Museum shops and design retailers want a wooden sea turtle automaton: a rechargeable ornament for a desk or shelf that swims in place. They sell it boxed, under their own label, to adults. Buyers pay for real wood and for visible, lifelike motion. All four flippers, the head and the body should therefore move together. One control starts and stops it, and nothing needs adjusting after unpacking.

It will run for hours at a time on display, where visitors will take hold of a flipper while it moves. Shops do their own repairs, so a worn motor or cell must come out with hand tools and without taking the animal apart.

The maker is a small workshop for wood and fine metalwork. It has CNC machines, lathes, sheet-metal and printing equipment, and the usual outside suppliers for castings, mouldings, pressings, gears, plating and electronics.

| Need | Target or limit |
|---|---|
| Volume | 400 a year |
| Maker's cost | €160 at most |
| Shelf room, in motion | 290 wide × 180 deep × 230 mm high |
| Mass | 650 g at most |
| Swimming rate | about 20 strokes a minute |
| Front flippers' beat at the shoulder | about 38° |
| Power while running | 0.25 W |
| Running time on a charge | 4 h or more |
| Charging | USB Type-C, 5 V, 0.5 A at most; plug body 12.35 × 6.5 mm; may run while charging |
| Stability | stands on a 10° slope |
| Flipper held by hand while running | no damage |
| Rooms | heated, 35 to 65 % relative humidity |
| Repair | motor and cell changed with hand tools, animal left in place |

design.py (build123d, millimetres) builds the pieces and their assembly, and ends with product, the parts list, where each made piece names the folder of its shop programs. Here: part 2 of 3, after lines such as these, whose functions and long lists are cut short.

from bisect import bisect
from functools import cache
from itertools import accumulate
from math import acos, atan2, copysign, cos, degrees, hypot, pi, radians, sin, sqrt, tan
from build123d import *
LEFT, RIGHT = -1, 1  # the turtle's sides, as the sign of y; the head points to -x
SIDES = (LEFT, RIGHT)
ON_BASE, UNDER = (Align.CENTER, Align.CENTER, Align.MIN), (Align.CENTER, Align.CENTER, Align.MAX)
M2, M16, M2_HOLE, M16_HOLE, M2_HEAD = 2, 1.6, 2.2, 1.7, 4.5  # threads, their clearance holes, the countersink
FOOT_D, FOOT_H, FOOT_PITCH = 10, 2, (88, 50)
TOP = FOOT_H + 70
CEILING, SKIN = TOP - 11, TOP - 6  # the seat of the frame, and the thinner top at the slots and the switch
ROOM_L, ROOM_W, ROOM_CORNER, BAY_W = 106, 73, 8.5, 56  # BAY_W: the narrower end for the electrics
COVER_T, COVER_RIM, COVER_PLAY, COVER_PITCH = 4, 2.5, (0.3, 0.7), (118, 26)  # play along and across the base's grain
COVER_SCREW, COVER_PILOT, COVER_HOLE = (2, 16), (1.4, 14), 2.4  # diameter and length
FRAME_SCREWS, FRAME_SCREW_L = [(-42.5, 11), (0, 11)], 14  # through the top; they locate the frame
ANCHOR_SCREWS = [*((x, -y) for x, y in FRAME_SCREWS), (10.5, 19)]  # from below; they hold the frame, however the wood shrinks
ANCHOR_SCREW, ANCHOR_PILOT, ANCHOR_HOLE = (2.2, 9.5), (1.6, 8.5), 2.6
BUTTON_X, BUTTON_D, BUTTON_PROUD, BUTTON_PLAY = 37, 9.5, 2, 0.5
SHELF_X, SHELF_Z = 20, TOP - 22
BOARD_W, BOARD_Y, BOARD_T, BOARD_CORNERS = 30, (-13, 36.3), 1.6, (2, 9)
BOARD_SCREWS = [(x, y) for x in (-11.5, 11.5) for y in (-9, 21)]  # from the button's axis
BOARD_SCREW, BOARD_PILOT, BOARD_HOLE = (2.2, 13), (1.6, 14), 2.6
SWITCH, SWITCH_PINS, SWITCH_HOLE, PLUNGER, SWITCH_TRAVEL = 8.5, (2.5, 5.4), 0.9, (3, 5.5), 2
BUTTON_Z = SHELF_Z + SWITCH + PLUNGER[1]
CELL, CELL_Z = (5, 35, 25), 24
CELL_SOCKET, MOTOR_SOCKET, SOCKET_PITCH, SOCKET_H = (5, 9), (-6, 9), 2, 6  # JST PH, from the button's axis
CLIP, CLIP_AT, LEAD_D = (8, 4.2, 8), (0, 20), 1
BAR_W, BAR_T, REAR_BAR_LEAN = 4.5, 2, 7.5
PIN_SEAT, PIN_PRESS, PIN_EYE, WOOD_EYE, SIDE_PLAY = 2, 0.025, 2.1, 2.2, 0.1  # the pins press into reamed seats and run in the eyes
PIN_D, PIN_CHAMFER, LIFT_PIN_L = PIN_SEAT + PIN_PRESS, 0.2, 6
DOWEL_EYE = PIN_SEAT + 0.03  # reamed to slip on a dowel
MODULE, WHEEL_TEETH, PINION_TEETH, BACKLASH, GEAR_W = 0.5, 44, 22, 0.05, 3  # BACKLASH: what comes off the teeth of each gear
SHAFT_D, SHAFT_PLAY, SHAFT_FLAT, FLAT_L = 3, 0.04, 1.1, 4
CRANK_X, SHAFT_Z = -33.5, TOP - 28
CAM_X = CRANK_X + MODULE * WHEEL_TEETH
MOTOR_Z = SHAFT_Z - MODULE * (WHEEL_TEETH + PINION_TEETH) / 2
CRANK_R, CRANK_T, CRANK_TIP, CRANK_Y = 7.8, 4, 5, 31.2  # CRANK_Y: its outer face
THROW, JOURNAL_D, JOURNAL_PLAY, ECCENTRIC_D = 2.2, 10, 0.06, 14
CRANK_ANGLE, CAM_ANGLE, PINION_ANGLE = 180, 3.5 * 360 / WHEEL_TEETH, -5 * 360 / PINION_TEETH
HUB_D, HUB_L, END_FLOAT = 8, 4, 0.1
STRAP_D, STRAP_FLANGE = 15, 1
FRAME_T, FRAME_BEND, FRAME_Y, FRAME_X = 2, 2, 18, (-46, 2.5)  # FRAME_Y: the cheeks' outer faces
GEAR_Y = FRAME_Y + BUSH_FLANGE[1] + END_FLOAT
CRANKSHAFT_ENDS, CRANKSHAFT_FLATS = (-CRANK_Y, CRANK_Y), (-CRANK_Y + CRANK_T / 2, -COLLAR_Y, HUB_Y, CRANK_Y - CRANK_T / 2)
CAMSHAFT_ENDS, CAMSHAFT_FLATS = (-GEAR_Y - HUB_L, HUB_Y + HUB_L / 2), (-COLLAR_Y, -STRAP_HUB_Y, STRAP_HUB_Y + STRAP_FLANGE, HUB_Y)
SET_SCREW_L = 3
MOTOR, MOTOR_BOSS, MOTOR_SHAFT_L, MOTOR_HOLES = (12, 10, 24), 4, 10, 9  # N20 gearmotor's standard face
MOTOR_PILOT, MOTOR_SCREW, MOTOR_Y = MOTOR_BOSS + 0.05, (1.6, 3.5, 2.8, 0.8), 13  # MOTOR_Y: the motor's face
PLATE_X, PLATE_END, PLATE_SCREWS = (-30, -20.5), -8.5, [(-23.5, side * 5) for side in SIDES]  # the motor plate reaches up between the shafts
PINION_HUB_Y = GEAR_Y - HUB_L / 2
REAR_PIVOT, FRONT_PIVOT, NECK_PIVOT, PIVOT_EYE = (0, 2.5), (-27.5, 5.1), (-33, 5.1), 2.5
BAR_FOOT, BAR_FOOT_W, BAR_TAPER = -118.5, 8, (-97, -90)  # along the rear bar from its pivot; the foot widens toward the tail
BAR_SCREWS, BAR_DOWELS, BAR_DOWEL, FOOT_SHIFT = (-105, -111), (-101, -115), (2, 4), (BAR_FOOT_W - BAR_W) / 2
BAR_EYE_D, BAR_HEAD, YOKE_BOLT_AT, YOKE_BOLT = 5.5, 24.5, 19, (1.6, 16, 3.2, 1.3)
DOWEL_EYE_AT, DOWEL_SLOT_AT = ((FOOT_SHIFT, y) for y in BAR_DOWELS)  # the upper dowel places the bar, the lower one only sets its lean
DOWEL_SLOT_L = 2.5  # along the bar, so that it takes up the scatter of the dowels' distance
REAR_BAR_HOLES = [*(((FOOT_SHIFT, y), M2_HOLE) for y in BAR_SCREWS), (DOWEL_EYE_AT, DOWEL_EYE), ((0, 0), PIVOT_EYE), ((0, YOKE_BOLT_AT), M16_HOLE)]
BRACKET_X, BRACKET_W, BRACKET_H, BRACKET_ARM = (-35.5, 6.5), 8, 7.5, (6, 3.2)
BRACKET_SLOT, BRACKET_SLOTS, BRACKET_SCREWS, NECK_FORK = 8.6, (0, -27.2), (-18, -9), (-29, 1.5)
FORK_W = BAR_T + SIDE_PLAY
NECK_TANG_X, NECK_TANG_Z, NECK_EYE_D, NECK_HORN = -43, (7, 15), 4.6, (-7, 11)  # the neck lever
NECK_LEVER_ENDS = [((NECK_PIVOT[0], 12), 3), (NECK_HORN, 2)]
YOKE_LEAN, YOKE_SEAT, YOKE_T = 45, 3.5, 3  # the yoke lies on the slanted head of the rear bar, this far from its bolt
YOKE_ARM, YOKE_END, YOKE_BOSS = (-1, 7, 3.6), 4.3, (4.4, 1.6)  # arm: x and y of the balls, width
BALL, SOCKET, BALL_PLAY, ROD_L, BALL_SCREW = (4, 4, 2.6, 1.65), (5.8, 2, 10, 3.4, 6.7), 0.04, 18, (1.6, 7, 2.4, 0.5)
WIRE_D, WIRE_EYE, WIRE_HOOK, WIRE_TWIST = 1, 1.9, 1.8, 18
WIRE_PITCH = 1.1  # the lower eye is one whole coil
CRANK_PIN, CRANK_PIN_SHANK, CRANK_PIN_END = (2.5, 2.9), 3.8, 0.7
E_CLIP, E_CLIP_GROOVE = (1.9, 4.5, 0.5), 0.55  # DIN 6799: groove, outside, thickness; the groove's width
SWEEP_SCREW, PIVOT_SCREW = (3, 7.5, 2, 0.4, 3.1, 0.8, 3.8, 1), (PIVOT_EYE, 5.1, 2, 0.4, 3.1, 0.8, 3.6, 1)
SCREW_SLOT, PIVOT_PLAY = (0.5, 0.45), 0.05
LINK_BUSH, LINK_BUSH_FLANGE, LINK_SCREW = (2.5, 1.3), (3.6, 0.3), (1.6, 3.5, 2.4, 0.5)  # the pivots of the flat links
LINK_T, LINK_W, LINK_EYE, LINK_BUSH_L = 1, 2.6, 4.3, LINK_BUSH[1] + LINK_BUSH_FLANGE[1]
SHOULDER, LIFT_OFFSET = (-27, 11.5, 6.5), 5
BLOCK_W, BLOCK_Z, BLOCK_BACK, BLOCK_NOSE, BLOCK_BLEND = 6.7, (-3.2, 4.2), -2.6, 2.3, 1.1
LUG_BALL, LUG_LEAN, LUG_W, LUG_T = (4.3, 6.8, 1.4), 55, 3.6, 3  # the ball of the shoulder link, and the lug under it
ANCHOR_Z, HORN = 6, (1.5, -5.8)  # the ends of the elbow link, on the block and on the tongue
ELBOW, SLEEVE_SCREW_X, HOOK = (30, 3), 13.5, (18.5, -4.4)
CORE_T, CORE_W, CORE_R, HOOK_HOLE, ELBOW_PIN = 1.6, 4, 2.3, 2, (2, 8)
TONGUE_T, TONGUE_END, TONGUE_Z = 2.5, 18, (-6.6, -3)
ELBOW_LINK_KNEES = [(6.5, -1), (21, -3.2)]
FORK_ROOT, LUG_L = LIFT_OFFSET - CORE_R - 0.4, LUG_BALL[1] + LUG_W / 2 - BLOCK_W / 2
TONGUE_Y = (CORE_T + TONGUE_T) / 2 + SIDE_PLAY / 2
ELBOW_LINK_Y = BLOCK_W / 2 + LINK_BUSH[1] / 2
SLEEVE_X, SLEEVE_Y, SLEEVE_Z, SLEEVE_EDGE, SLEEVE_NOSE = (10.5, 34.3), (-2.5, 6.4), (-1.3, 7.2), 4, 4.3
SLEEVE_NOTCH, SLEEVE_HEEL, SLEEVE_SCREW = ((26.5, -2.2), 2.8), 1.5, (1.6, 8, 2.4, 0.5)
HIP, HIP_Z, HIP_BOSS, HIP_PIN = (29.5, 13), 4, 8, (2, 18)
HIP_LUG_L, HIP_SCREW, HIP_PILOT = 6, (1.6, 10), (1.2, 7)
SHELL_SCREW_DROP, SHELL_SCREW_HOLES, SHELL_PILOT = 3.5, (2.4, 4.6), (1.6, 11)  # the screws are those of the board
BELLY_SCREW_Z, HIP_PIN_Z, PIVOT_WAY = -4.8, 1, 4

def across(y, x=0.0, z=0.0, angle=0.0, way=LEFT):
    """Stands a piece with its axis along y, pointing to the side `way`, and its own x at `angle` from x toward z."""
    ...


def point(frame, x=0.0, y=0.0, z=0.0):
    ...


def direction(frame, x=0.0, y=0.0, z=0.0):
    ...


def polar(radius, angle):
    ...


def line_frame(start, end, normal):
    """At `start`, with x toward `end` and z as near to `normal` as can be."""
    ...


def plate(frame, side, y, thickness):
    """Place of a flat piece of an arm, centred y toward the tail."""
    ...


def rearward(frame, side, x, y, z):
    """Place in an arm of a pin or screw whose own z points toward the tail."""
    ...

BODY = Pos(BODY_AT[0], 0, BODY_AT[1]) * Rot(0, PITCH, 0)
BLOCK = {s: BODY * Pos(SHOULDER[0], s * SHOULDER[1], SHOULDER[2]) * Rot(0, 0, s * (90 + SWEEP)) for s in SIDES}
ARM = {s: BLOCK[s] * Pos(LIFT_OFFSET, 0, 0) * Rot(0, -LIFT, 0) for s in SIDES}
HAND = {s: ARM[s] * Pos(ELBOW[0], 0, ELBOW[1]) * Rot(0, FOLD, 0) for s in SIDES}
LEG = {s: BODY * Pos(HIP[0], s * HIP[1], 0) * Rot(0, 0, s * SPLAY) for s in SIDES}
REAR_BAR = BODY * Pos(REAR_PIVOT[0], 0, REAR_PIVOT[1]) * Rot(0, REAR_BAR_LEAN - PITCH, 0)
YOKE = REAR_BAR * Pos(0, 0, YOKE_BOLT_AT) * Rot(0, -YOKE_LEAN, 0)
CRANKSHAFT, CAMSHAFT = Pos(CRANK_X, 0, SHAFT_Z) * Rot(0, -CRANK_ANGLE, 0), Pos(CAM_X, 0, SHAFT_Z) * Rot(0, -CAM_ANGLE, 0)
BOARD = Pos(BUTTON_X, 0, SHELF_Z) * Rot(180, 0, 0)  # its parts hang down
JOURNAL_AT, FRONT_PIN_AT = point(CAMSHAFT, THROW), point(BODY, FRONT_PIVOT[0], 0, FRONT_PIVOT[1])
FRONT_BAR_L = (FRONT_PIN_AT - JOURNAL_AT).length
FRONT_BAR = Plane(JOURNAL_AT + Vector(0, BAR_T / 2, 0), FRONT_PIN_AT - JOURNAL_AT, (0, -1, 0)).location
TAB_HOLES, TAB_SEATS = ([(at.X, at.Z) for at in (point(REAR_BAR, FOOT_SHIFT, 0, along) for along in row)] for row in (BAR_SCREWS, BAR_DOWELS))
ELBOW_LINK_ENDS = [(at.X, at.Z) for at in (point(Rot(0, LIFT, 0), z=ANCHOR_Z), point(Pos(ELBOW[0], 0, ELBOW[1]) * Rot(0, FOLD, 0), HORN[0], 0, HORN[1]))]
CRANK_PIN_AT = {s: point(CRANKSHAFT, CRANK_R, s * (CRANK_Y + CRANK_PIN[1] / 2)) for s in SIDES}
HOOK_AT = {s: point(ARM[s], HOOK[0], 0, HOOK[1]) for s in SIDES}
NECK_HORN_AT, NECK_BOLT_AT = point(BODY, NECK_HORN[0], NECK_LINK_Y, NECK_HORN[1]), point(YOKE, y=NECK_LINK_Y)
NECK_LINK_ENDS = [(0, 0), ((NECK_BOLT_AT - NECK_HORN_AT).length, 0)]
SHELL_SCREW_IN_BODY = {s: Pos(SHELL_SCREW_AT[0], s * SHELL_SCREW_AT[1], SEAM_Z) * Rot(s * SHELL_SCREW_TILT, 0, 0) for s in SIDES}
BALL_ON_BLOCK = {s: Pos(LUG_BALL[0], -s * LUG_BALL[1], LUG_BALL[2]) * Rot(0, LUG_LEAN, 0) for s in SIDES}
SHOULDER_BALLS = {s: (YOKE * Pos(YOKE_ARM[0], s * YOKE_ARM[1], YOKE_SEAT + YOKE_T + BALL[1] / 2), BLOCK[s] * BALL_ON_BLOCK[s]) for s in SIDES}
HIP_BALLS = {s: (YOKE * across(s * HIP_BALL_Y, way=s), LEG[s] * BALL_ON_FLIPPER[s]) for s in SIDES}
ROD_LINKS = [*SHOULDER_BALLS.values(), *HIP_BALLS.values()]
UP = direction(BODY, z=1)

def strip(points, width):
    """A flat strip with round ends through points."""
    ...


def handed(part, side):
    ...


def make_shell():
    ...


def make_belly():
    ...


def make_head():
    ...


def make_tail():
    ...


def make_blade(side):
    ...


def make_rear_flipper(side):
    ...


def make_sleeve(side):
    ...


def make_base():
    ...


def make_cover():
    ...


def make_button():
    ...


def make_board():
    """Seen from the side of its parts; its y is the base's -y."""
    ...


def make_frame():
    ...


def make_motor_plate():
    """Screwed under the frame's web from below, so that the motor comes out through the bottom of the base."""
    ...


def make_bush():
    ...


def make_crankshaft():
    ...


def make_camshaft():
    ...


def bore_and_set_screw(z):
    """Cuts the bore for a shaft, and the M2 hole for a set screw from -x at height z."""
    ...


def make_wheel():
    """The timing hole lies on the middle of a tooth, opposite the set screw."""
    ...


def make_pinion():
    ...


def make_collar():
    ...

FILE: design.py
def make_strap_collar():
    with BuildPart() as collar:
        Cylinder(STRAP_D / 2, STRAP_FLANGE, align=ON_BASE)
        Cylinder(HUB_D / 2, STRAP_FLANGE + HUB_L, align=ON_BASE)
        add(bore_and_set_screw(STRAP_FLANGE + HUB_L / 2), mode=Mode.SUBTRACT)
    return collar.part


def make_eccentric():
    with BuildPart() as eccentric:
        with Locations((THROW, 0, 0)):
            Cylinder((JOURNAL_D - JOURNAL_PLAY) / 2, BAR_T + 2 * SIDE_PLAY, align=ON_BASE)
            Cylinder(ECCENTRIC_D / 2, HUB_L, align=UNDER)
        chamfer(edges().group_by(Axis.Z)[-1], 0.3)
        add(bore_and_set_screw(-HUB_L / 2), mode=Mode.SUBTRACT)
    return eccentric.part


def lever(ends):
    """The outline that wraps two circles, each ((x, y), radius)."""
    (a, ra), (b, rb) = ends
    heading, spread = degrees(atan2(b[1] - a[1], b[0] - a[0])), degrees(acos((ra - rb) / hypot(b[0] - a[0], b[1] - a[1])))
    touch = lambda at, r, way: tuple(Vector(at) + Vector(polar(r, heading + way * spread)))[:2]
    with BuildSketch(mode=Mode.PRIVATE) as shape:
        Polygon(touch(a, ra, -1), touch(b, rb, -1), touch(b, rb, 1), touch(a, ra, 1), align=None)
        for at, r in ends:
            with Locations(at):
                Circle(r)
    return shape.sketch


def crank_outline():
    return lever([((0, 0), HUB_D / 2), ((CRANK_R, 0), CRANK_TIP / 2)])


def make_crank():
    with BuildPart() as crank:
        with BuildSketch():
            add(crank_outline())
            with Locations((CRANK_R, 0)):
                Circle(PIN_SEAT / 2, mode=Mode.SUBTRACT)
        extrude(amount=CRANK_T)
        add(bore_and_set_screw(CRANK_T / 2), mode=Mode.SUBTRACT)
    return crank.part


def shoulder_screw(d, length, thread, pitch, thread_l, relief_l, head_d, head_h):
    """z = 0 is the face of the shoulder that seats; the thread points to -z."""
    with BuildPart() as screw:
        with BuildSketch(Plane.XZ):
            r, relief, top = (d - PIVOT_PLAY) / 2, thread / 2 - 0.65 * pitch, length + head_h
            Polygon((0, -thread_l), (relief, -thread_l), (thread / 2, -thread_l + 0.65 * pitch), (thread / 2, -relief_l), (relief, -relief_l), (relief, 0),
                    (r, 0), (r, length), (head_d / 2, length), (head_d / 2, top), (0, top), align=None)
        revolve(axis=Axis.Z)
        with Locations((0, 0, top)):
            Box(head_d, *SCREW_SLOT, align=UNDER, mode=Mode.SUBTRACT)
    return screw.part


def make_sweep_screw():
    return shoulder_screw(*SWEEP_SCREW)


def make_pivot_screw():
    return shoulder_screw(*PIVOT_SCREW)


def make_crank_pin():
    """z = 0 is the shoulder that stops on the crank; the wire's eye runs between it and the groove for the clip."""
    with BuildPart() as crank_pin:
        Cylinder(PIN_D / 2, CRANK_PIN_SHANK, align=UNDER)
        Cylinder(CRANK_PIN[0] / 2, CRANK_PIN[1] + E_CLIP_GROOVE + CRANK_PIN_END, align=ON_BASE)
        chamfer(edges().group_by(Axis.Z)[0] + edges().group_by(Axis.Z)[-1], PIN_CHAMFER)
        with BuildSketch(Plane.XY.offset(CRANK_PIN[1])):
            Circle(CRANK_PIN[0])
            Circle(E_CLIP[0] / 2, mode=Mode.SUBTRACT)
        extrude(amount=E_CLIP_GROOVE, mode=Mode.SUBTRACT)
    return crank_pin.part


def pin(d, length):
    with BuildPart() as dowel:
        Cylinder(d / 2, length, align=ON_BASE)
        chamfer(edges().filter_by(GeomType.CIRCLE), PIN_CHAMFER)
    return dowel.part


def make_lift_pin():
    return pin(PIN_D, LIFT_PIN_L)


def make_link_bush():
    """Its screw clamps it on z = 0; the link runs under its flange."""
    with BuildPart() as bush:
        Cylinder((LINK_BUSH[0] - PIVOT_PLAY) / 2, LINK_BUSH[1], align=ON_BASE)
        with Locations((0, 0, LINK_BUSH[1])):
            Cylinder(LINK_BUSH_FLANGE[0] / 2, LINK_BUSH_FLANGE[1], align=ON_BASE)
        Cylinder(M16_HOLE / 2, 10, mode=Mode.SUBTRACT)
    return bush.part


# Bars, bracket and arm fittings

def flat_piece(shape, thickness, holes):
    with BuildPart() as piece:
        with BuildSketch():
            add(shape)
            for at, d in holes:
                with Locations(at):
                    Circle(d / 2, mode=Mode.SUBTRACT)
        extrude(amount=thickness)
    return piece.part


def front_bar_outline():
    with BuildSketch(mode=Mode.PRIVATE) as bar:
        add(strip([(0, 0), (FRONT_BAR_L, 0)], BAR_W))
        Circle(STRAP_D / 2)  # the strap round the eccentric
        fillet(vertices().filter_by(lambda v: 0 < v.X < STRAP_D and abs(v.Y) > 1), 3)
    return bar.sketch


def make_front_bar():
    return flat_piece(front_bar_outline(), BAR_T, [((0, 0), JOURNAL_D), ((FRONT_BAR_L, 0), PIVOT_EYE)])


def rear_bar_outline():
    front, back, heel = -BAR_W / 2, BAR_W / 2, BAR_FOOT_W - BAR_W / 2
    with BuildSketch(mode=Mode.PRIVATE) as bar:
        Polygon((front, BAR_FOOT), (heel, BAR_FOOT), (heel, BAR_TAPER[0]), (back, BAR_TAPER[1]), (back, BAR_HEAD), (front, BAR_HEAD), align=None)
        fillet(vertices().filter_by(lambda v: v.Y < 0), 2)
        Circle(BAR_EYE_D / 2)
        with Locations(Pos(0, YOKE_BOLT_AT) * Rot(0, 0, YOKE_LEAN) * Pos(0, YOKE_SEAT)):  # the yoke's seat
            Rectangle(20, 10, align=(Align.CENTER, Align.MIN), mode=Mode.SUBTRACT)
    return bar.sketch


def dowel_slot_outline():
    with BuildSketch(mode=Mode.PRIVATE) as slot:
        with Locations(DOWEL_SLOT_AT):
            SlotOverall(DOWEL_SLOT_L, DOWEL_EYE, rotation=90)
    return slot.sketch


def make_rear_bar():
    with BuildPart() as bar:
        add(flat_piece(rear_bar_outline(), BAR_T, REAR_BAR_HOLES))
        extrude(dowel_slot_outline(), amount=BAR_T, mode=Mode.SUBTRACT)
    return bar.part


def core_outline():
    with BuildSketch(mode=Mode.PRIVATE) as core:
        add(lever([((0, 0), CORE_R), ((SLEEVE_X[0], ELBOW[1]), CORE_W / 2)]))
        add(strip([(SLEEVE_X[0], ELBOW[1]), ELBOW], CORE_W))
        add(lever([((HOOK[0], ELBOW[1] - 2), CORE_W - 0.2), (HOOK, HOOK_HOLE / 2 + 1.1)]))
    return core.sketch


def make_arm_core():
    return flat_piece(core_outline(), CORE_T, [((0, 0), PIN_EYE), ((SLEEVE_SCREW_X, ELBOW[1]), M16), (ELBOW, PIN_SEAT), (HOOK, HOOK_HOLE)])


def tongue_outline():
    with BuildSketch(mode=Mode.PRIVATE) as tongue:
        add(strip([(0, 0), HORN], CORE_W))
        with Locations((HORN[0], TONGUE_Z[0])):
            Rectangle(TONGUE_END - HORN[0], TONGUE_Z[1] - TONGUE_Z[0], align=Align.MIN)
    return tongue.sketch


def make_tongue():
    return flat_piece(tongue_outline(), TONGUE_T, [((0, 0), DOWEL_EYE), (HORN, M16)])


def link_outline(ends, knees=()):
    with BuildSketch(mode=Mode.PRIVATE) as link:
        add(strip([ends[0], *knees, ends[1]], LINK_W))
        with Locations(*ends):
            Circle(LINK_EYE / 2)
    return link.sketch


def make_elbow_link():
    return flat_piece(link_outline(ELBOW_LINK_ENDS, ELBOW_LINK_KNEES), LINK_T, [(at, LINK_BUSH[0]) for at in ELBOW_LINK_ENDS])


def make_neck_link():
    return flat_piece(link_outline(NECK_LINK_ENDS), LINK_T, [(at, LINK_BUSH[0]) for at in NECK_LINK_ENDS])


def neck_lever_outline():
    with BuildSketch(mode=Mode.PRIVATE) as shape:
        with Locations((NECK_TANG_X, NECK_TANG_Z[0])):
            Rectangle(NECK_PIVOT[0] - NECK_TANG_X, NECK_TANG_Z[1] - NECK_TANG_Z[0], align=Align.MIN)
        chamfer(vertices().group_by(Axis.X)[0], 0.8)
        add(strip([NECK_PIVOT, NECK_LEVER_ENDS[0][0]], NECK_EYE_D))
        add(lever(NECK_LEVER_ENDS))
    return shape.sketch


def make_neck_lever():
    """Its tang is glued into the head. Its long arm hangs from the rear bar by the neck link, so the head dips further than the body."""
    return flat_piece(neck_lever_outline(), BAR_T, [(NECK_PIVOT, PIVOT_EYE), (NECK_HORN, M16)])


def block_outline(blend=BLOCK_BLEND):
    front, back, top = LIFT_OFFSET + BLOCK_NOSE, LIFT_OFFSET - BLOCK_NOSE, ANCHOR_Z + BLOCK_NOSE
    with BuildSketch(mode=Mode.PRIVATE) as block:
        Polygon((BLOCK_BACK, BLOCK_Z[0]), (front, BLOCK_Z[0]), (front, ANCHOR_Z), (back, ANCHOR_Z), (back, BLOCK_Z[1]), (BLOCK_BACK, BLOCK_Z[1]), align=None)
        fillet(vertices().sort_by_distance((front, BLOCK_Z[0], 0))[0], BLOCK_NOSE)
        fillet(vertices().sort_by_distance((back, BLOCK_Z[1], 0))[0], blend)
        with Locations((LIFT_OFFSET, ANCHOR_Z)):
            Circle(BLOCK_NOSE)
    return block.sketch


@cache
def left_block():
    with BuildPart() as block:
        with BuildSketch(Plane.XZ):
            add(block_outline())
        extrude(amount=BLOCK_W / 2, both=True)
        with Locations(BALL_ON_BLOCK[LEFT] * Pos(0, 0, -BALL[1] / 2)):  # lug for the shoulder link
            with Locations((0, LUG_W / 2, 0)):
                Box(LUG_W, LUG_L, LUG_T, align=(Align.CENTER, Align.MAX, Align.MAX))
            Cylinder(M16 / 2, LUG_T, align=UNDER, mode=Mode.SUBTRACT)
        with Locations((FORK_ROOT, 0, 0)):  # fork for the core
            Box(10, CORE_T + SIDE_PLAY, 30, align=(Align.MIN, Align.CENTER, Align.CENTER), mode=Mode.SUBTRACT)
        Cylinder(SWEEP_SCREW[0] / 2, 30, mode=Mode.SUBTRACT)
        with Locations(across(0, LIFT_OFFSET, 0)):
            Cylinder(PIN_SEAT / 2, BLOCK_W, mode=Mode.SUBTRACT)
        with Locations(across(0, LIFT_OFFSET, ANCHOR_Z)):
            Cylinder(M16 / 2, BLOCK_W, mode=Mode.SUBTRACT)
    return block.part


def make_shoulder_block(side):
    return handed(left_block(), side)


def spine_outline():
    with BuildSketch(mode=Mode.PRIVATE) as shape:
        with Locations((sum(BRACKET_X) / 2, 0)):
            RectangleRounded(BRACKET_X[1] - BRACKET_X[0], BRACKET_W, 1)
    return shape.sketch


def bracket_outline():
    with BuildSketch(mode=Mode.PRIVATE) as shape:
        add(spine_outline())
        add(strip([(SHOULDER[0], side * SHOULDER[1]) for side in SIDES], BRACKET_ARM[0]))
        fillet(vertices().filter_by(lambda v: abs(abs(v.Y) - BRACKET_W / 2) < 0.01 and abs(v.X - SHOULDER[0]) < BRACKET_ARM[0]), 2.5)
    return shape.sketch


def make_bracket():
    with BuildPart() as bracket:
        with BuildSketch():
            add(bracket_outline())
        extrude(amount=BRACKET_ARM[1])
        with BuildSketch():
            add(spine_outline())
        extrude(amount=BRACKET_H)
        with BuildSketch():
            with Locations(*[(x, 0) for x in BRACKET_SLOTS]):
                SlotOverall(BRACKET_SLOT, FORK_W)
            with Locations(*[(SHOULDER[0], side * SHOULDER[1]) for side in SIDES], *[(x, 0) for x in BRACKET_SCREWS]):
                Circle(M2 / 2)
        extrude(amount=BRACKET_H, mode=Mode.SUBTRACT)
        with Locations((NECK_FORK[0], 0, NECK_FORK[1])):  # fork for the neck lever
            Box(15, FORK_W, BRACKET_H, align=(Align.MAX, Align.CENTER, Align.MIN), mode=Mode.SUBTRACT)
        for side, d in ((RIGHT, PIVOT_EYE), (LEFT, M2)):  # each pivot screw is guided in the right cheek and seats on the left one
            with Locations(*[across(0, *spot, way=side) for spot in (REAR_PIVOT, FRONT_PIVOT, NECK_PIVOT)]):
                Cylinder(d / 2, BRACKET_W / 2, align=ON_BASE, mode=Mode.SUBTRACT)
    return bracket.part


def yoke_outline():
    (x, y, width), half = YOKE_ARM, BAR_T / 2 + YOKE_BOSS[1]
    with BuildSketch(mode=Mode.PRIVATE) as shape:
        add(strip([(x, -y), (x, y)], width))
        with Locations((x, 0)):
            Rectangle(YOKE_END - x, 2 * half, align=(Align.MIN, Align.CENTER))
        fillet(vertices().filter_by(lambda v: abs(abs(v.Y) - half) < 0.01), 1.6)
    return shape.sketch


def make_yoke():
    """About its bolt; the slanted head of the rear bar keeps it from turning. It carries the fixed ends of the shoulder links."""
    with BuildPart() as yoke:
        with BuildSketch(Plane.XY.offset(YOKE_SEAT)):
            add(yoke_outline())
            with Locations(*[(YOKE_ARM[0], side * YOKE_ARM[1]) for side in SIDES]):
                Circle(M16 / 2, mode=Mode.SUBTRACT)
        extrude(amount=YOKE_T)
        with Locations((0, BAR_T / 2, YOKE_SEAT)):
            Box(*YOKE_BOSS, YOKE_SEAT + YOKE_BOSS[0] / 2, align=(Align.CENTER, Align.MIN, Align.MAX))
        with Locations(across(0)):
            Cylinder(M16_HOLE / 2, 10, mode=Mode.SUBTRACT)
    return yoke.part


# The drive wires: each is a start, a heading, the side of the first bend, and the bender's moves

def wire(d, start, heading, toward, moves):
    at, ahead, aside, path = Vector(start), Vector(heading), Vector(toward), []
    for word, amount, *bend in moves:
        if word == "FEED":
            path.append(Edge.make_line(at, at + ahead * amount))
        elif word == "TURN":
            aside = aside.rotate(Axis((0, 0, 0), ahead), amount)
        else:
            (c, s), r, pitch = polar(1, amount), bend[0], sum(bend[1:])
            axis = ahead.cross(aside) * copysign(1, pitch)
            curve = (Edge.make_helix(abs(pitch), abs(pitch) * amount / 360, r, lefthand=pitch < 0).moved(Plane(at + aside * r, -aside, axis).location) if pitch
                     else CenterArc((0, r), r, -90, amount, mode=Mode.PRIVATE).edge().moved(Plane(at, ahead, axis).location))
            path.append(curve)
            ahead, aside = ahead * c + aside * s, aside * c - ahead * s
        at = path[-1] @ 1
    with BuildPart() as bent:
        with BuildSketch(Plane(start, z_dir=path[0] % 0)):
            Circle(d / 2)
        sweep(path=Wire(path))
    return bent.part


def wire_hook(side):
    """Where the drive wire passes through the arm, from the middle of its lower eye."""
    ahead, inward = polar(WIRE_HOOK, WIRE_TWIST)
    x, y = -WIRE_EYE - ahead, side * (WIRE_PITCH / 2 - inward)
    return Vector(x, y, sqrt((HOOK_AT[side] - CRANK_PIN_AT[side]).length ** 2 - x ** 2 - y ** 2))


def drive_wire(side):
    stem = wire_hook(side).Z - WIRE_HOOK
    moves = [("BEND", 360, WIRE_EYE, side * WIRE_PITCH), ("FEED", stem), ("TURN", 180 + side * WIRE_TWIST), ("BEND", 190, WIRE_HOOK), ("FEED", 2)]
    return WIRE_D, (-WIRE_EYE, -side * WIRE_PITCH / 2, 0), (0, 0, 1), (1, 0, 0), moves


def wire_place(side):
    along = lambda origin, chord: Plane(origin, Vector(0, 1, 0).cross(chord), chord).location
    return along(CRANK_PIN_AT[side], HOOK_AT[side] - CRANK_PIN_AT[side]) * along((0, 0, 0), wire_hook(side)).inverse()


def make_drive_wire(side):
    return wire(*drive_wire(side))


# Bought parts

def pan_screw(d, length, head_d, head_h, point_l=0.2):
    with BuildPart() as screw:
        Cylinder(head_d / 2, head_h, align=ON_BASE)
        fillet(edges().group_by(Axis.Z)[-1], head_h / 2)
        with Locations((0, 0, head_h)), PolarLocations(0, 2, angular_range=180):
            Box(head_d * 0.55, d / 4, head_h / 2, align=UNDER, mode=Mode.SUBTRACT)
        Cylinder(d / 2, length - point_l, align=UNDER)
        with Locations((0, 0, -length)):
            Cone(d * (0.38 if point_l < 1 else 0.1), d / 2, point_l, align=ON_BASE)
    return screw.part


def countersunk_screw(d, length, head_d, point_l=0.2):
    with BuildPart() as screw:
        with BuildSketch(Plane.XZ):
            Polygon((0, 0), (0, -length), (d * (0.4 if point_l < 1 else 0.05), -length), (d / 2, point_l - length), (d / 2, (d - head_d) / 2), (head_d / 2, 0), align=None)
        revolve(axis=Axis.Z)
        with BuildSketch():
            RegularPolygon(d * 0.32, 6, major_radius=False)
        extrude(amount=-d * 0.4, mode=Mode.SUBTRACT)
    return screw.part


def make_nut():
    with BuildPart() as nut:
        with BuildSketch():
            RegularPolygon(M16, 6, major_radius=False)
            Circle(M16 / 2, mode=Mode.SUBTRACT)
        extrude(amount=1.3)
    return nut.part


def make_rod_end():
    """The socket, about its ball, with the shank along x."""
    outside, thickness, reach, shank, depth = SOCKET
    with BuildPart() as socket:
        with BuildSketch():
            Polygon((0, 0), (reach, 0), (reach, shank / 2), (reach / 2, shank / 2), (outside / 2 - 0.6, thickness / 2 - 0.1), (0, thickness / 2 - 0.1), align=None)
        revolve(axis=Axis.X)
        Cylinder(outside / 2, thickness)
        Sphere((BALL[0] + BALL_PLAY) / 2, mode=Mode.SUBTRACT)
        with Locations(Pos(reach, 0, 0) * Rot(0, 90, 0)):
            Cylinder(M2 / 2, depth, align=UNDER, mode=Mode.SUBTRACT)
    return socket.part


def make_rod_end_ball():
    d, length, neck, bore = BALL
    with BuildPart() as ball:
        Sphere(d / 2)
        Cylinder(neck / 2, length)
        Cylinder(bore / 2, 2 * length, mode=Mode.SUBTRACT)
    return ball.part


def make_link_rod():
    with BuildPart() as rod:
        Cylinder(M2 / 2, ROD_L, align=UNDER)
        chamfer(edges().group_by(Axis.Z)[0], 0.24)
    return rod.part


def sockets(a, b):
    """Places of a link's two sockets, from the frames of their balls."""
    return [line_frame(here.position, there.position, direction(here, z=1)) for here, there in ((a, b), (b, a))]


def rod_place(a, b):
    return sockets(a, b)[0] * Pos(((b.position - a.position).length + ROD_L) / 2, 0, 0) * Rot(0, 90, 0)


def make_e_clip():
    groove, outside, thickness = E_CLIP
    with BuildPart() as clip:
        with BuildSketch():
            Circle(outside / 2)
            Circle(groove / 2, mode=Mode.SUBTRACT)
            Rectangle(outside, 0.85 * groove, align=(Align.MIN, Align.CENTER), mode=Mode.SUBTRACT)
        extrude(amount=thickness)
    return clip.part


def make_set_screw():
    with BuildPart() as screw:
        Cylinder(1, SET_SCREW_L, align=UNDER)
        chamfer(edges().group_by(Axis.Z)[0], 0.24)
        with BuildSketch():
            RegularPolygon(0.45, 6, major_radius=False)
        extrude(amount=-1.2, mode=Mode.SUBTRACT)
    return screw.part


def make_foot():
    with BuildPart() as foot:
        Cone(FOOT_D * 0.42, FOOT_D / 2, FOOT_H, align=UNDER)
    return foot.part


def make_gearmotor():
    wide, high, length = MOTOR
    with BuildPart() as motor:
        Box(wide, high, 9, align=UNDER)
        with BuildSketch(Plane.XY.offset(-9)):
            Circle(wide / 2)
            Rectangle(wide, high, mode=Mode.INTERSECT)
        extrude(amount=9 - length)
        Cylinder(MOTOR_BOSS / 2, 0.7, align=ON_BASE)
        Cylinder(SHAFT_D / 2, 6, mode=Mode.SUBTRACT)
        with GridLocations(MOTOR_HOLES, 0, 2, 1):
            Cylinder(M16 / 2, 2.2, align=UNDER, mode=Mode.SUBTRACT)
        with Locations((0, 0, -length)), GridLocations(MOTOR_HOLES, 0, 2, 1):  # solder tags
            Box(0.3, 1.5, 1.5, align=UNDER)
    return motor.part


def make_motor_shaft():
    with BuildPart() as output:
        with Locations((0, 0, -3)):
            Cylinder((SHAFT_D - SHAFT_PLAY) / 2, MOTOR_SHAFT_L + 3, align=ON_BASE)
        with Locations((-1, 0, 2)):
            Box(1, SHAFT_D, MOTOR_SHAFT_L, align=(Align.MAX, Align.CENTER, Align.MIN), mode=Mode.SUBTRACT)
    return output.part


def make_switch():
    with BuildPart() as switch:
        Box(SWITCH, SWITCH, SWITCH, align=ON_BASE)
        with Locations((0, 0, SWITCH)):
            Cylinder(PLUNGER[0] / 2 + 0.05, 3 + SWITCH_TRAVEL, align=UNDER, mode=Mode.SUBTRACT)
        with GridLocations(*SWITCH_PINS, 3, 2):
            Cylinder(0.35, 3, align=UNDER)
    return switch.part


def make_plunger():
    with BuildPart() as plunger:
        Cylinder(PLUNGER[0] / 2, PLUNGER[1] + 3, align=ON_BASE)
    return plunger.part


def make_cell():
    with BuildPart() as cell:
        Box(*CELL, align=(Align.MAX, Align.CENTER, Align.CENTER))
        fillet(edges().filter_by(Axis.Y), 1.5)
    return cell.part


def make_cell_socket():
    """The socket with the cell's plug in it."""
    with BuildPart() as socket:
        Box(2 * SOCKET_PITCH + 3.9, 4.5, SOCKET_H - 1, align=ON_BASE)
        Box(2 * SOCKET_PITCH + 1.8, 3.4, SOCKET_H, align=ON_BASE)
    return socket.part


def make_clip():
    length, height, width = CLIP
    with BuildPart() as clip:
        Box(length, 1, width, align=(Align.CENTER, Align.MIN, Align.CENTER))
        Box(length / 2, height, width - 2, align=(Align.CENTER, Align.MIN, Align.CENTER))
        with Locations((0, 1, 0)):
            Box(length, height - 2, width - 4, align=(Align.CENTER, Align.MIN, Align.CENTER), mode=Mode.SUBTRACT)
    return clip.part


def motor_lead(n):
    """From a tag of the motor, through the clip on the near wall, to its socket; n is -1 or 1."""
    tag = (CRANK_X + n * MOTOR_HOLES / 2, MOTOR_Y - MOTOR[2] - 1.5, MOTOR_Z)
    clip = (CLIP_AT[0], -ROOM_W / 2 + CLIP[1] / 2, CLIP_AT[1] + n * 0.7 * LEAD_D)
    socket = (BUTTON_X + MOTOR_SOCKET[0] - n * SOCKET_PITCH / 2, MOTOR_SOCKET[1], SHELF_Z - BOARD_T - SOCKET_H)
    return [(tag, (0, -1, 0)), (clip, (1, 0, 0)), ((SHELF_X - 7, -20, clip[2] + 2), (0.2, 1, 0.2)), (socket, (0, 0, 1))]


def cell_lead(n):
    """From the end of the cell to its socket; n is -1, 0 or 1."""
    tab = (ROOM_L / 2 - CELL[0] / 2, (ROOM_W - BAY_W - CELL[1]) / 2, CELL_Z - n * SOCKET_PITCH)
    socket = (BUTTON_X + CELL_SOCKET[0] - n * SOCKET_PITCH, CELL_SOCKET[1], SHELF_Z - BOARD_T - SOCKET_H)
    return [(tab, (0, -1, 0)), ((tab[0] - 9, tab[1], tab[2]), (0, 1, 0)), (socket, (0, 0, 1))]


def set_screw(frame, y, flat=SHAFT_FLAT):
    return frame * Pos(-flat - SET_SCREW_L, y, 0) * Rot(0, -90, 0)


if __name__ == "__main__":
    bush, wheel, collar, crank, crank_pin, grub = make_bush(), make_wheel(), make_collar(), make_crank(), make_crank_pin(), make_set_screw()
    core, tongue, elbow_link, link_bush, sweep_screw = make_arm_core(), make_tongue(), make_elbow_link(), make_link_bush(), make_sweep_screw()
    rod_end, rod_end_ball, link_rod, foot = make_rod_end(), make_rod_end_ball(), make_link_rod(), make_foot()

    pivot_screw, lift_pin, elbow_pin, hip_pin, bar_dowel = make_pivot_screw(), make_lift_pin(), pin(*ELBOW_PIN), pin(*HIP_PIN), pin(*BAR_DOWEL)
    e_clip, link_screw, ball_screw, hip_screw = make_e_clip(), pan_screw(*LINK_SCREW), pan_screw(*BALL_SCREW), pan_screw(*HIP_SCREW, 3, 1.3, 1.3)
    frame_screw, belly_screw, cover_screw = countersunk_screw(M2, FRAME_SCREW_L, 4.48), countersunk_screw(M2, 10, 4.48), countersunk_screw(*COVER_SCREW, 4, 2.4)
    short_screw, motor_screw, sleeve_screw = pan_screw(M2, 4, 4, 1.6), pan_screw(*MOTOR_SCREW), pan_screw(*SLEEVE_SCREW)
    board_screw, anchor_screw = pan_screw(*BOARD_SCREW, 4.2, 1.8, 1.8), pan_screw(*ANCHOR_SCREW, 4.2, 1.8, 1.8)
    neck_ends = [BODY * across(-BAR_T / 2, *NECK_HORN), YOKE * across(-BAR_T / 2)]
    motor_shaft = Pos(CRANK_X, 0, MOTOR_Z) * Rot(0, -PINION_ANGLE - 180, 0)
    assembly = Compound(children=[
        make_base(),  # Base-1
        Pos(0, 0, FOOT_H) * make_cover(),  # Cover-1
        *[Pos(0, 0, FOOT_H) * at * Rot(180, 0, 0) * cover_screw for at in GridLocations(*COVER_PITCH, 2, 2)],  # Cover screw
        *[Pos(0, 0, FOOT_H) * at * foot for at in GridLocations(*FOOT_PITCH, 2, 2)],  # Foot
        BOARD * make_board(),  # Board-1
        *[BOARD * Pos(x, -y, BOARD_T) * board_screw for x, y in BOARD_SCREWS],  # Board screw
        BOARD * Pos(CELL_SOCKET[0], -CELL_SOCKET[1], BOARD_T) * make_cell_socket(),  # Cell socket-1
        Pos(BUTTON_X, 0, SHELF_Z) * make_switch(),  # Switch-1
        Pos(BUTTON_X, 0, SHELF_Z + SWITCH - 3) * make_plunger(),  # Switch plunger-1
        Pos(BUTTON_X, 0, BUTTON_Z) * make_button(),  # Button-1
        Pos(ROOM_L / 2, (ROOM_W - BAY_W) / 2, CELL_Z) * make_cell(),  # Cell-1
        Pos(CLIP_AT[0], -ROOM_W / 2, CLIP_AT[1]) * make_clip(),  # Cable clip-1
        make_frame(),  # Frame-1
        *[Pos(x, y, TOP) * frame_screw for x, y in FRAME_SCREWS],  # Frame screw
        *[Pos(x, y, CEILING - FRAME_T) * Rot(180, 0, 0) * anchor_screw for x, y in ANCHOR_SCREWS],  # Anchor screw
        *[across(s * FRAME_Y, x, SHAFT_Z, way=s) * bush for x in (CRANK_X, CAM_X) for s in SIDES],  # Bush
        make_motor_plate(),  # Motor plate-1
        *[Pos(x, y, CEILING - 2 * FRAME_T) * Rot(180, 0, 0) * short_screw for x, y in PLATE_SCREWS],  # Plate screw
        across(MOTOR_Y, CRANK_X, MOTOR_Z, way=RIGHT) * make_gearmotor(),  # Gearmotor-1
        motor_shaft * across(MOTOR_Y, way=RIGHT) * make_motor_shaft(),  # Motor shaft-1
        *[across(MOTOR_Y + FRAME_T, CRANK_X + s * MOTOR_HOLES / 2, MOTOR_Z, way=RIGHT) * motor_screw for s in SIDES],  # Motor screw
        motor_shaft * across(GEAR_Y + GEAR_W) * make_pinion(),  # Pinion-1
        CRANKSHAFT * across(0, way=RIGHT) * make_crankshaft(),  # Crankshaft-1
        CAMSHAFT * across(0, way=RIGHT) * make_camshaft(),  # Camshaft-1
        *[at * across(GEAR_Y, way=RIGHT) * wheel for at in (CRANKSHAFT, CAMSHAFT)],  # Wheel
        *[at * across(-GEAR_Y) * collar for at in (CRANKSHAFT, CAMSHAFT)],  # Collar
        *[CRANKSHAFT * across(s * (CRANK_Y - CRANK_T), way=s) * crank for s in SIDES],  # Crank
        *[CRANKSHAFT * across(s * CRANK_Y, CRANK_R, way=s) * crank_pin for s in SIDES],  # Crank pin
        *[CRANKSHAFT * across(s * (CRANK_Y + CRANK_PIN[1]), CRANK_R, angle=-90, way=s) * e_clip for s in SIDES],  # Crank clip
        CAMSHAFT * across(-BAR_T / 2 - SIDE_PLAY, way=RIGHT) * make_eccentric(),  # Eccentric-1
        CAMSHAFT * across(BAR_T / 2 + SIDE_PLAY, way=RIGHT) * make_strap_collar(),  # Strap collar-1
        *[set_screw(CRANKSHAFT, y) * grub for y in CRANKSHAFT_FLATS],  # Set screw
        *[set_screw(CAMSHAFT, y) * grub for y in CAMSHAFT_FLATS],  # Set screw
        set_screw(motor_shaft, PINION_HUB_Y, 1) * grub,  # Set screw
        FRONT_BAR * make_front_bar(),  # Front bar-1
        REAR_BAR * across(BAR_T / 2) * make_rear_bar(),  # Rear bar-1
        *[across(-BAR_T / 2, x, z) * short_screw for x, z in TAB_HOLES],  # Bar screw
        *[across(-BAR_T / 2, x, z, way=RIGHT) * bar_dowel for x, z in TAB_SEATS],  # Bar dowel
        YOKE * make_yoke(),  # Yoke-1
        HIP_BALLS[LEFT][0] * Pos(0, 0, BALL[1] / 2) * pan_screw(*YOKE_BOLT),  # Yoke screw-1
        HIP_BALLS[RIGHT][0] * Pos(0, 0, BALL[1] / 2) * make_nut(),  # Yoke nut-1
        BODY * make_belly(),  # Belly-1
        BODY * make_bracket(),  # Bracket-1
        *[BODY * Pos(x, 0, BELLY_SCREW_Z) * Rot(180, 0, 0) * belly_screw for x in BRACKET_SCREWS],  # Belly screw
        *[BODY * across(-FORK_W / 2, *at, way=RIGHT) * pivot_screw for at in (REAR_PIVOT, FRONT_PIVOT, NECK_PIVOT)],  # Pivot screw
        *[LEG[s] * Pos(0, 0, HIP_PIN_Z) * hip_pin for s in SIDES],  # Hip pin
        BODY * make_shell(),  # Shell-1
        *[BODY * SHELL_SCREW_IN_BODY[s] * Pos(0, 0, -SHELL_SCREW_DROP) * Rot(180, 0, 0) * board_screw for s in SIDES],  # Shell screw
        BODY * make_head(),  # Head-1
        BODY * across(BAR_T / 2) * make_neck_lever(),  # Neck lever-1
        line_frame(NECK_HORN_AT, NECK_BOLT_AT, (0, -1, 0)) * Pos(0, 0, -LINK_T / 2) * make_neck_link(),  # Neck link-1
        BODY * make_tail(),  # Tail-1
        LEG[LEFT] * make_rear_flipper(LEFT),  # Left rear flipper-1
        LEG[RIGHT] * make_rear_flipper(RIGHT),  # Right rear flipper-1
        BLOCK[LEFT] * make_shoulder_block(LEFT),  # Left shoulder block-1
        BLOCK[RIGHT] * make_shoulder_block(RIGHT),  # Right shoulder block-1
        *[BLOCK[s] * Pos(0, 0, BRACKET_ARM[1] - SHOULDER[2]) * sweep_screw for s in SIDES],  # Sweep screw
        *[rearward(BLOCK[s], s, LIFT_OFFSET, -LIFT_PIN_L / 2, 0) * lift_pin for s in SIDES],  # Lift pin
        *[plate(ARM[s], s, 0, CORE_T) * core for s in SIDES],  # Arm core
        ARM[LEFT] * make_sleeve(LEFT),  # Left sleeve-1
        ARM[RIGHT] * make_sleeve(RIGHT),  # Right sleeve-1
        *[rearward(ARM[s], s, SLEEVE_SCREW_X, SLEEVE_Y[1], ELBOW[1]) * sleeve_screw for s in SIDES],  # Sleeve screw
        *[rearward(ARM[s], s, ELBOW[0], SLEEVE_Y[1] - ELBOW_PIN[1], ELBOW[1]) * elbow_pin for s in SIDES],  # Elbow pin
        *[plate(HAND[s], s, TONGUE_Y, TONGUE_T) * tongue for s in SIDES],  # Tongue
        HAND[LEFT] * make_blade(LEFT),  # Left blade-1
        HAND[RIGHT] * make_blade(RIGHT),  # Right blade-1
        *[plate(ARM[s], s, ELBOW_LINK_Y, LINK_T) * elbow_link for s in SIDES],  # Elbow link
        *[rearward(ARM[s], s, x, BLOCK_W / 2, z) * link_bush for s in SIDES for x, z in ELBOW_LINK_ENDS],  # Link bush
        *[at * link_bush for at in neck_ends],  # Link bush
        *[rearward(ARM[s], s, x, BLOCK_W / 2 + LINK_BUSH_L, z) * link_screw for s in SIDES for x, z in ELBOW_LINK_ENDS],  # Link screw
        neck_ends[0] * Pos(0, 0, LINK_BUSH_L) * link_screw,  # Link screw
        wire_place(LEFT) * make_drive_wire(LEFT),  # Left drive wire-1
        wire_place(RIGHT) * make_drive_wire(RIGHT),  # Right drive wire-1
        *[rod_place(*balls) * link_rod for balls in ROD_LINKS],  # Link rod
        *[at * rod_end for balls in ROD_LINKS for at in sockets(*balls)],  # Rod end
        *[at * rod_end_ball for balls in ROD_LINKS for at in balls],  # Rod end ball
        *[at * Pos(0, 0, BALL[1] / 2) * ball_screw for s in SIDES for at in SHOULDER_BALLS[s]],  # Rod end screw
        *[HIP_BALLS[s][1] * Pos(0, 0, BALL[1] / 2) * hip_screw for s in SIDES],  # Hip screw
    ])

    def made(folder, material, finish):
        return {"folder": folder, "material": material, "finish": finish}

    def copies(name, first, last=None):
        return [f"{name}-{n}" for n in (range(first, last + 1) if last else range(1, first + 1))]

    def put(what, way, travel):
        return {"put": [what] if isinstance(what, str) else what, "from": way, "travel": travel}

    def rod_link(name, k):
        """Link k: its copies, its joins, and its group. The ends are screwed on to length over two gauge pins, with thread locker."""
        ends, (a, b) = (2 * k - 1, 2 * k), (ball.position for ball in ROD_LINKS[k - 1])
        steps = [{"put": [f"Link rod-{k}"]}, *(put([f"Rod end-{n}", f"Rod end ball-{n}"], way.normalized(), 10) for n, way in zip(ends, (a - b, b - a)))]
        return [f"Link rod-{k}", *copies("Rod end", *ends)], [[f"Link rod-{k}", f"Rod end-{n}", "glue"] for n in ends], {"group": name, "steps": steps}

    def limb(side):
        """Bodies, joints, loops, joins and groups of one side."""
        n, name, word = (1, "Left", "left") if side == LEFT else (2, "Right", "right")
        hinge = lambda joint, on, moves, at, axis, travel=None: {"name": f"{word} {joint}", "type": "hinge", "on": on, "moves": f"{word} {moves}", "at": at, "axis": axis, **({"range": travel} if travel else {})}
        ball = lambda frame: {"type": "ball", "at": frame.position, "axis": direction(frame, z=1)}
        ahead = direction(ARM[side], y=-1)
        (shoulder_link, shoulder_joins, shoulder_group), (hip_link, hip_joins, hip_group) = rod_link(f"{word} shoulder link", n), rod_link(f"{word} hip link", n + 2)
        (on_yoke, on_block), (on_bolt, on_flipper) = SHOULDER_BALLS[side], HIP_BALLS[side]
        bodies = {f"{word} shoulder": [f"{name} shoulder block-1", f"Lift pin-{n}", f"Link bush-{2 * n - 1}", f"Link screw-{2 * n - 1}", f"Rod end ball-{2 * n}", f"Rod end screw-{2 * n}"],
                  f"{word} arm": [f"Arm core-{n}", f"{name} sleeve-1", f"Sleeve screw-{n}", f"Elbow pin-{n}"],
                  f"{word} blade": [f"{name} blade-1", f"Tongue-{n}", f"Link bush-{2 * n}", f"Link screw-{2 * n}"],
                  f"{word} elbow link": [f"Elbow link-{n}"], f"{word} wire": [f"{name} drive wire-1"], f"{word} shoulder link": shoulder_link,
                  f"{word} rear flipper": [f"{name} rear flipper-1", f"Rod end ball-{2 * n + 4}", f"Hip screw-{n}"], f"{word} hip link": hip_link}
        link_ends = [point(ARM[side], x, -side * ELBOW_LINK_Y, z) for x, z in ELBOW_LINK_ENDS]
        # The ranges are the strokes that cranks and eccentric give; the linkage ends them, and no stop.
        joints = [hinge("sweep", "body", "shoulder", BLOCK[side].position, UP * side, [-27, 10]),
                  hinge("lift", f"{word} shoulder", "arm", ARM[side].position, ahead, [-12, 28]),
                  hinge("elbow", f"{word} arm", "blade", point(HAND[side], y=-side * TONGUE_Y), ahead, [-12, 28]),
                  hinge("elbow link pivot", f"{word} shoulder", "elbow link", link_ends[0], ahead),
                  hinge("hip", "body", "rear flipper", point(LEG[side], z=2 * HIP_Z), UP * side, [-7, 17]),
                  {"name": f"{word} wire eye", "on": "crankshaft", "moves": f"{word} wire", "type": "ball", "at": CRANK_PIN_AT[side], "axis": (0, 1, 0)},
                  {"name": f"{word} shoulder link eye", "on": "base", "moves": f"{word} shoulder link", **ball(on_yoke)},
                  {"name": f"{word} hip link eye", "on": "base", "moves": f"{word} hip link", **ball(on_bolt)}]
        loops = [{"between": [f"{word} elbow link", f"{word} blade"], "at": link_ends[1], "axis": ahead},
                 {"between": [f"{word} wire", f"{word} arm"], "type": "ball", "at": HOOK_AT[side], "axis": ahead},
                 {"between": [f"{word} shoulder link", f"{word} shoulder"], **ball(on_block)},
                 {"between": [f"{word} hip link", f"{word} rear flipper"], **ball(on_flipper)}]
        joins = [[f"Lift pin-{n}", f"{name} shoulder block-1", "press"], [f"Elbow pin-{n}", f"{name} sleeve-1", "glue"], [f"Tongue-{n}", f"{name} blade-1", "glue"],
                 [f"Hip pin-{n}", "Belly-1", "glue"], [f"Crank pin-{n}", f"Crank-{n}", "press"], *shoulder_joins, *hip_joins]
        joins += [[screw, nut, "glue"] for screw, nut in (  # removable thread locker
            (f"Sweep screw-{n}", "Bracket-1"), (f"Link screw-{2 * n - 1}", f"{name} shoulder block-1"), (f"Link screw-{2 * n}", f"Tongue-{n}"),
            (f"Rod end screw-{2 * n - 1}", "Yoke-1"), (f"Rod end screw-{2 * n}", f"{name} shoulder block-1"))]
        steps = [{"put": [f"Arm core-{n}"]}, put(f"{name} sleeve-1", direction(ARM[side], z=1), 15), put(f"Sleeve screw-{n}", ahead * side, 12),
                 {"group": f"{word} hand", "steps": [{"put": [f"{name} blade-1"]}, put(f"Tongue-{n}", direction(HAND[side], x=-1), 20)]},
                 put(f"@{word} hand", direction(ARM[side], 1, 0, -0.5), 15), put(f"Elbow pin-{n}", ahead * side, 12),
                 put(f"{name} shoulder block-1", direction(BLOCK[side], x=-1), 10), put(f"Lift pin-{n}", ahead * side, 12),
                 {"put": [f"Elbow link-{n}"], "path": [direction(ARM[side], z=-4), ahead * side * 25]},
                 *(put(copies(part, 2 * n - 1, 2 * n), ahead * side, 10) for part in ("Link bush", "Link screw"))]
        leg = [hip_group, {"group": f"{word} leg", "steps": [{"put": [f"{name} rear flipper-1"]}, put(f"@{word} hip link", direction(on_flipper, z=1), 10),
                                                             put(f"Hip screw-{n}", direction(on_flipper, z=1), 14)]}, put(f"@{word} leg", UP, 25)]
        # The arm is threaded over the hook of its wire, and then set on the bracket.
        arm = [{"group": f"{word} limb", "steps": steps}, {"put": [f"@{word} limb"], "along": f"{name} drive wire-1"}, put(f"Sweep screw-{n}", UP, 15),
               shoulder_group, put(f"@{word} shoulder link", direction(on_block, 0, -side / 2, 1), 15),
               put(f"Rod end screw-{2 * n - 1}", direction(on_yoke, z=1), 10), put(f"Rod end screw-{2 * n}", direction(on_block, z=1), 10)]
        return dict(bodies=bodies, joints=joints, loops=loops, joins=joins, leg=leg, arm=arm)

    left, right = limb(LEFT), limb(RIGHT)
    Y, NEAR, FAR, BELOW, ABOVE = (0, 1, 0), (0, -1, 0), (0, 1, 0), (0, 0, -1), (0, 0, 1)
    HUBS = ("Crank-1", "Collar-1", "Wheel-1", "Crank-2", "Collar-2", "Eccentric-1", "Strap collar-1", "Wheel-2", "Pinion-1")
    thread = lambda male, d, pitch, a, b: {"male": male, "d": d, "pitch": pitch, "from": a, "to": b}
    precision = lambda length, kind: {"bought": f"precision screw JCIS 10-70 M1.6 x {length}, type {kind} pan head", "finish": "stainless steel", "material": STEEL,
                                      "threads": [thread(True, 1.6, 0.35, (0, 0, 0), (0, 0, -length))]}
    ROD_END = "miniature ball rod end M2, nylon socket with a 4 mm brass ball, bore 1.6"
    # The wires are hard-drawn 304, and the C260 sheet is half hard
    BRASS, STEEL, GEARMOTOR, LATCH = "brass C360", "stainless steel 304", "N20 DC gear motor 200:1, 3 to 6 V, 0.4 W", "self-locking push switch 8.5 x 8.5, 30 V 1 A"
    product = {
        "name": "Wooden sea turtle automaton",
        "yearly": 400,
        "pieces": {
            "Base": made("base", "beech", "cherry"), "Cover": made("cover", "plywood", "plywood"),
            "Shell": made("shell", "walnut", "walnut"), "Belly": made("belly", "walnut", "walnut"),
            "Head": made("head", "beech", "beech"), "Tail": made("tail", "beech", "beech"),
            **{f"{hand} {part}": made(f"{hand} {part}".lower().replace(" ", "_"), material, finish) for hand in ("Left", "Right") for part, material, finish in (
                ("blade", "beech", "beech"), ("rear flipper", "beech", "beech"), ("sleeve", "walnut", "walnut"), ("drive wire", STEEL, "stainless steel"))},
            **{f"{hand} shoulder block": {**made(f"{hand.lower()}_shoulder_block", BRASS, "brass"), "threads": [
                thread(False, 1.6, 0.35, (LIFT_OFFSET, -BLOCK_W / 2, ANCHOR_Z), (LIFT_OFFSET, BLOCK_W / 2, ANCHOR_Z)),
                thread(False, 1.6, 0.35, *(point(BALL_ON_BLOCK[s], z=-BALL[1] / 2 - depth) for depth in (0, LUG_T)))]} for hand, s in zip(("Left", "Right"), SIDES)},
            **{part: made(part.lower().replace(" ", "_"), material, finish) for material, finish, parts in (
                ("brass C260", "brass", ("Front bar", "Rear bar", "Arm core", "Elbow link", "Neck link")),
                (BRASS, "brass", ("Button", "Wheel", "Collar", "Strap collar", "Crank")),
                (STEEL, "stainless steel", ("Frame", "Motor plate")),
                ("stainless steel 303", "stainless steel", ("Crankshaft", "Camshaft", "Eccentric", "Pinion", "Lift pin", "Link bush")),
                ("phosphor bronze", "bronze", ("Bush", "Crank pin")), ("FR4", "green", ("Board",))) for part in parts},
            "Tongue": {**made("tongue", "brass C260", "brass"), "threads": [thread(False, 1.6, 0.35, (*HORN, 0), (*HORN, TONGUE_T))]},
            "Neck lever": {**made("neck_lever", "brass C260", "brass"), "threads": [thread(False, 1.6, 0.35, (*NECK_HORN, 0), (*NECK_HORN, BAR_T))]},
            "Yoke": {**made("yoke", BRASS, "brass"), "threads": [thread(False, 1.6, 0.35, *((YOKE_ARM[0], s * YOKE_ARM[1], YOKE_SEAT + z) for z in (0, YOKE_T))) for s in SIDES]},
            "Bracket": {**made("bracket", BRASS, "brass"), "threads": [
                *(thread(False, 2, 0.4, (SHOULDER[0], s * SHOULDER[1], 0), (SHOULDER[0], s * SHOULDER[1], BRACKET_ARM[1])) for s in SIDES),
                *(thread(False, 2, 0.4, (x, -FORK_W / 2, z), (x, -BRACKET_W / 2, z)) for x, z in (REAR_PIVOT, FRONT_PIVOT, NECK_PIVOT))]},
            **{part: {**made(part.lower().replace(" ", "_"), "stainless steel 303", "stainless steel"), "threads": [thread(True, 2, 0.4, (0, 0, 0), (0, 0, -sizes[4]))]}
               for part, sizes in (("Sweep screw", SWEEP_SCREW), ("Pivot screw", PIVOT_SCREW))},
            "Gearmotor": {"bought": GEARMOTOR, "finish": "steel", "material": "steel", "grams": 9.3,
                          "threads": [thread(False, 1.6, 0.35, (s * MOTOR_HOLES / 2, 0, 0), (s * MOTOR_HOLES / 2, 0, -2.2)) for s in SIDES]},
            "Motor shaft": {"bought": GEARMOTOR, "finish": "steel", "material": "steel", "grams": 0.7},
            "Switch": {"bought": LATCH, "finish": "black plastic", "grams": 0.8}, "Switch plunger": {"bought": LATCH, "finish": "white plastic", "grams": 0.1},
            "Cell": {"bought": "lithium polymer cell 502535, 3.7 V 400 mAh, with protection circuit, 10k thermistor and JST PH plug", "finish": "aluminium", "grams": 9},
            "Cell socket": {"bought": "JST PH connector, 3 ways, 2 A: B3B-PH-K with PHR-3", "finish": "white plastic", "material": "PA6"},
            "Cable clip": {"bought": "self-adhesive cable clip 8 x 8", "finish": "black plastic", "material": "PA6"},
            "Rod end": {"bought": ROD_END, "finish": "grey plastic", "material": "PA6", "threads": [thread(False, 2, 0.4, (SOCKET[2], 0, 0), (SOCKET[2] - SOCKET[4], 0, 0))]},
            "Rod end ball": {"bought": ROD_END, "finish": "brass", "material": "brass"}, "Link rod": {"bought": "ROD M2x18"},
            "Shell screw": {"bought": "TAPPING 2.2x13"}, "Crank clip": {"bought": "DIN6799 1.9"}, "Hip screw": {"bought": "TAPPING 1.6x10"},
            "Foot": {"bought": "FOOT 10x2"}, "Cover screw": {"bought": "WOOD 2x16"}, "Board screw": {"bought": "TAPPING 2.2x13"}, "Anchor screw": {"bought": "TAPPING 2.2x9.5"},
            "Frame screw": {"bought": "ISO10642 M2x14", "finish": "stainless steel"}, "Belly screw": {"bought": "ISO10642 M2x10"},
            "Bar screw": {"bought": "ISO7045 M2x4"}, "Plate screw": {"bought": "ISO7045 M2x4"}, "Yoke screw": {"bought": "ISO7045 M1.6x16"}, "Yoke nut": {"bought": "ISO4032 M1.6"},
            "Sleeve screw": precision(SLEEVE_SCREW[1], 1), "Link screw": precision(LINK_SCREW[1], 1), "Rod end screw": precision(BALL_SCREW[1], 1), "Motor screw": precision(MOTOR_SCREW[1], 3),
            "Elbow pin": {"bought": "hardened dowel pin ISO 8734 2 m6 x 8, martensitic stainless", "finish": "stainless steel", "material": "stainless steel 420"},
            "Set screw": {"bought": "ISO4026 M2x3"}, "Bar dowel": {"bought": "ISO2338 2x4"}, "Hip pin": {"bought": "ISO2338 2x18"}},
        "bodies": {
            "base": ["Base-1"],
            "motor shaft": ["Motor shaft-1", "Pinion-1", "Set screw-9"],
            "crankshaft": ["Crankshaft-1", "Wheel-1", "Collar-1", *copies("Crank", 2), *copies("Crank pin", 2), *copies("Crank clip", 2), *copies("Set screw", 4)],
            "camshaft": ["Camshaft-1", "Wheel-2", "Collar-2", "Eccentric-1", "Strap collar-1", *copies("Set screw", 5, 8)],
            "front bar": ["Front bar-1"],
            "body": ["Belly-1", "Shell-1", "Tail-1", "Bracket-1", *copies("Belly screw", 2), *copies("Pivot screw", 3), *copies("Shell screw", 2), *copies("Hip pin", 2), *copies("Sweep screw", 2)],
            "head": ["Head-1", "Neck lever-1", "Link bush-5", "Link screw-5"], "neck link": ["Neck link-1"], **left["bodies"], **right["bodies"],
            "button": ["Button-1", "Switch plunger-1"]},
        "joins": [*([bush, "Frame-1", "press"] for bush in copies("Bush", 4)), *([dowel, "Frame-1", "press"] for dowel in copies("Bar dowel", 2)),
                  *([foot, "Cover-1", "glue"] for foot in copies("Foot", 4)), ["Cable clip-1", "Base-1", "glue"], ["Tail-1", "Belly-1", "glue"], ["Neck lever-1", "Head-1", "glue"],
                  ["Cell-1", "Base-1", "glue"],  # foam tape, which peels off for a new cell
                  *([screw, nut, "glue"] for screw, nut in (  # removable thread locker
                      *zip(copies("Set screw", 9), HUBS), *zip(copies("Pivot screw", 3), 3 * ["Bracket-1"]), ("Link screw-5", "Neck lever-1"), ("Yoke screw-1", "Yoke nut-1"),
                      *((screw, "Frame-1") for part in ("Frame screw", "Bar screw", "Plate screw") for screw in copies(part, 2)),
                      *((screw, "Gearmotor-1") for screw in copies("Motor screw", 2)))),
                  ["Switch-1", "Board-1", "solder"], ["Cell socket-1", "Board-1", "solder"], ["Button-1", "Switch plunger-1", "rests"], *left["joins"], *right["joins"]],
        "joints": [
            {"name": "crank", "type": "hinge", "on": "base", "moves": "crankshaft", "at": CRANKSHAFT.position, "axis": Y},
            {"name": "motor", "type": "hinge", "on": "base", "moves": "motor shaft", "at": (CRANK_X, MOTOR_Y, MOTOR_Z), "axis": Y},
            {"name": "cam", "type": "hinge", "on": "base", "moves": "camshaft", "at": CAMSHAFT.position, "axis": Y},
            {"name": "strap", "type": "hinge", "on": "camshaft", "moves": "front bar", "at": JOURNAL_AT, "axis": Y},
            {"name": "pitch", "type": "hinge", "on": "base", "moves": "body", "at": REAR_BAR.position, "axis": Y, "range": [-7.5, 2.5]},
            {"name": "neck", "type": "hinge", "on": "body", "moves": "head", "at": point(BODY, NECK_PIVOT[0], 0, NECK_PIVOT[1]), "axis": Y, "range": [-6, 2]},
            {"name": "neck link pivot", "type": "hinge", "on": "base", "moves": "neck link", "at": NECK_BOLT_AT, "axis": Y},
            *left["joints"], *right["joints"],
            {"name": "button", "type": "slide", "on": "base", "moves": "button", "at": (BUTTON_X, 0, BUTTON_Z), "axis": ABOVE, "range": [-SWITCH_TRAVEL, 0],
             "holds_by": ["Switch plunger-1", "Switch-1"]}],
        "stops": [{"joint": "button", "at": -SWITCH_TRAVEL, "between": ["Switch plunger-1", "Switch-1"]}],
        "loops": [{"between": ["front bar", "body"], "at": FRONT_PIN_AT, "axis": Y}, {"between": ["neck link", "head"], "at": NECK_HORN_AT, "axis": Y},
                  *left["loops"], *right["loops"]],
        "couples": [{"follows": "motor", "drive": "crank", "ratio": -WHEEL_TEETH / PINION_TEETH, "between": ["Pinion-1", "Wheel-1"]},
                    {"follows": "cam", "drive": "crank", "ratio": -1, "between": ["Wheel-2", "Wheel-1"]}],
        # The peak is what the current limiter leaves of the motor's stall torque: 5.1 N on a wire that buckles at 6.7 N.
        "drives": [{"joint": "crank", "by": ["Gearmotor-1", "Motor shaft-1"], "rated": 0.03, "peak": 0.04, "speed": 120, "brake": False}],
        # Rail VBUS: USB Type-C, 5 V, 0.39 A at most; feeds the BQ21040 charger (0.25 A), which watches the cell's thermistor, and SYS through a diode.
        # Rail VBAT: the protected cell, 3.7 V, by its three leads; feeds SYS through a P-channel FET that VBUS turns off, so a charge ends while the turtle runs.
        # Rail SYS: 3.7 V from the cell or 4.3 V from USB; through a resettable fuse (0.2 A) and the latching switch, which is also the stop, to the
        # motor's two leads; a current limiter lies in its return (0.06 A running, 0.12 A and 0.15 W stalled). There is no brake, encoder or position sensor.
        "cables": [{"d": LEAD_D, "finish": f"{colour} plastic", "through": [["base", at, way] for at, way in lead]} for colour, lead in (
            ("red", motor_lead(1)), ("black", motor_lead(-1)), ("red", cell_lead(1)), ("black", cell_lead(0)), ("yellow", cell_lead(-1)))],
        "order": [
            {"put": ["Base-1"]},
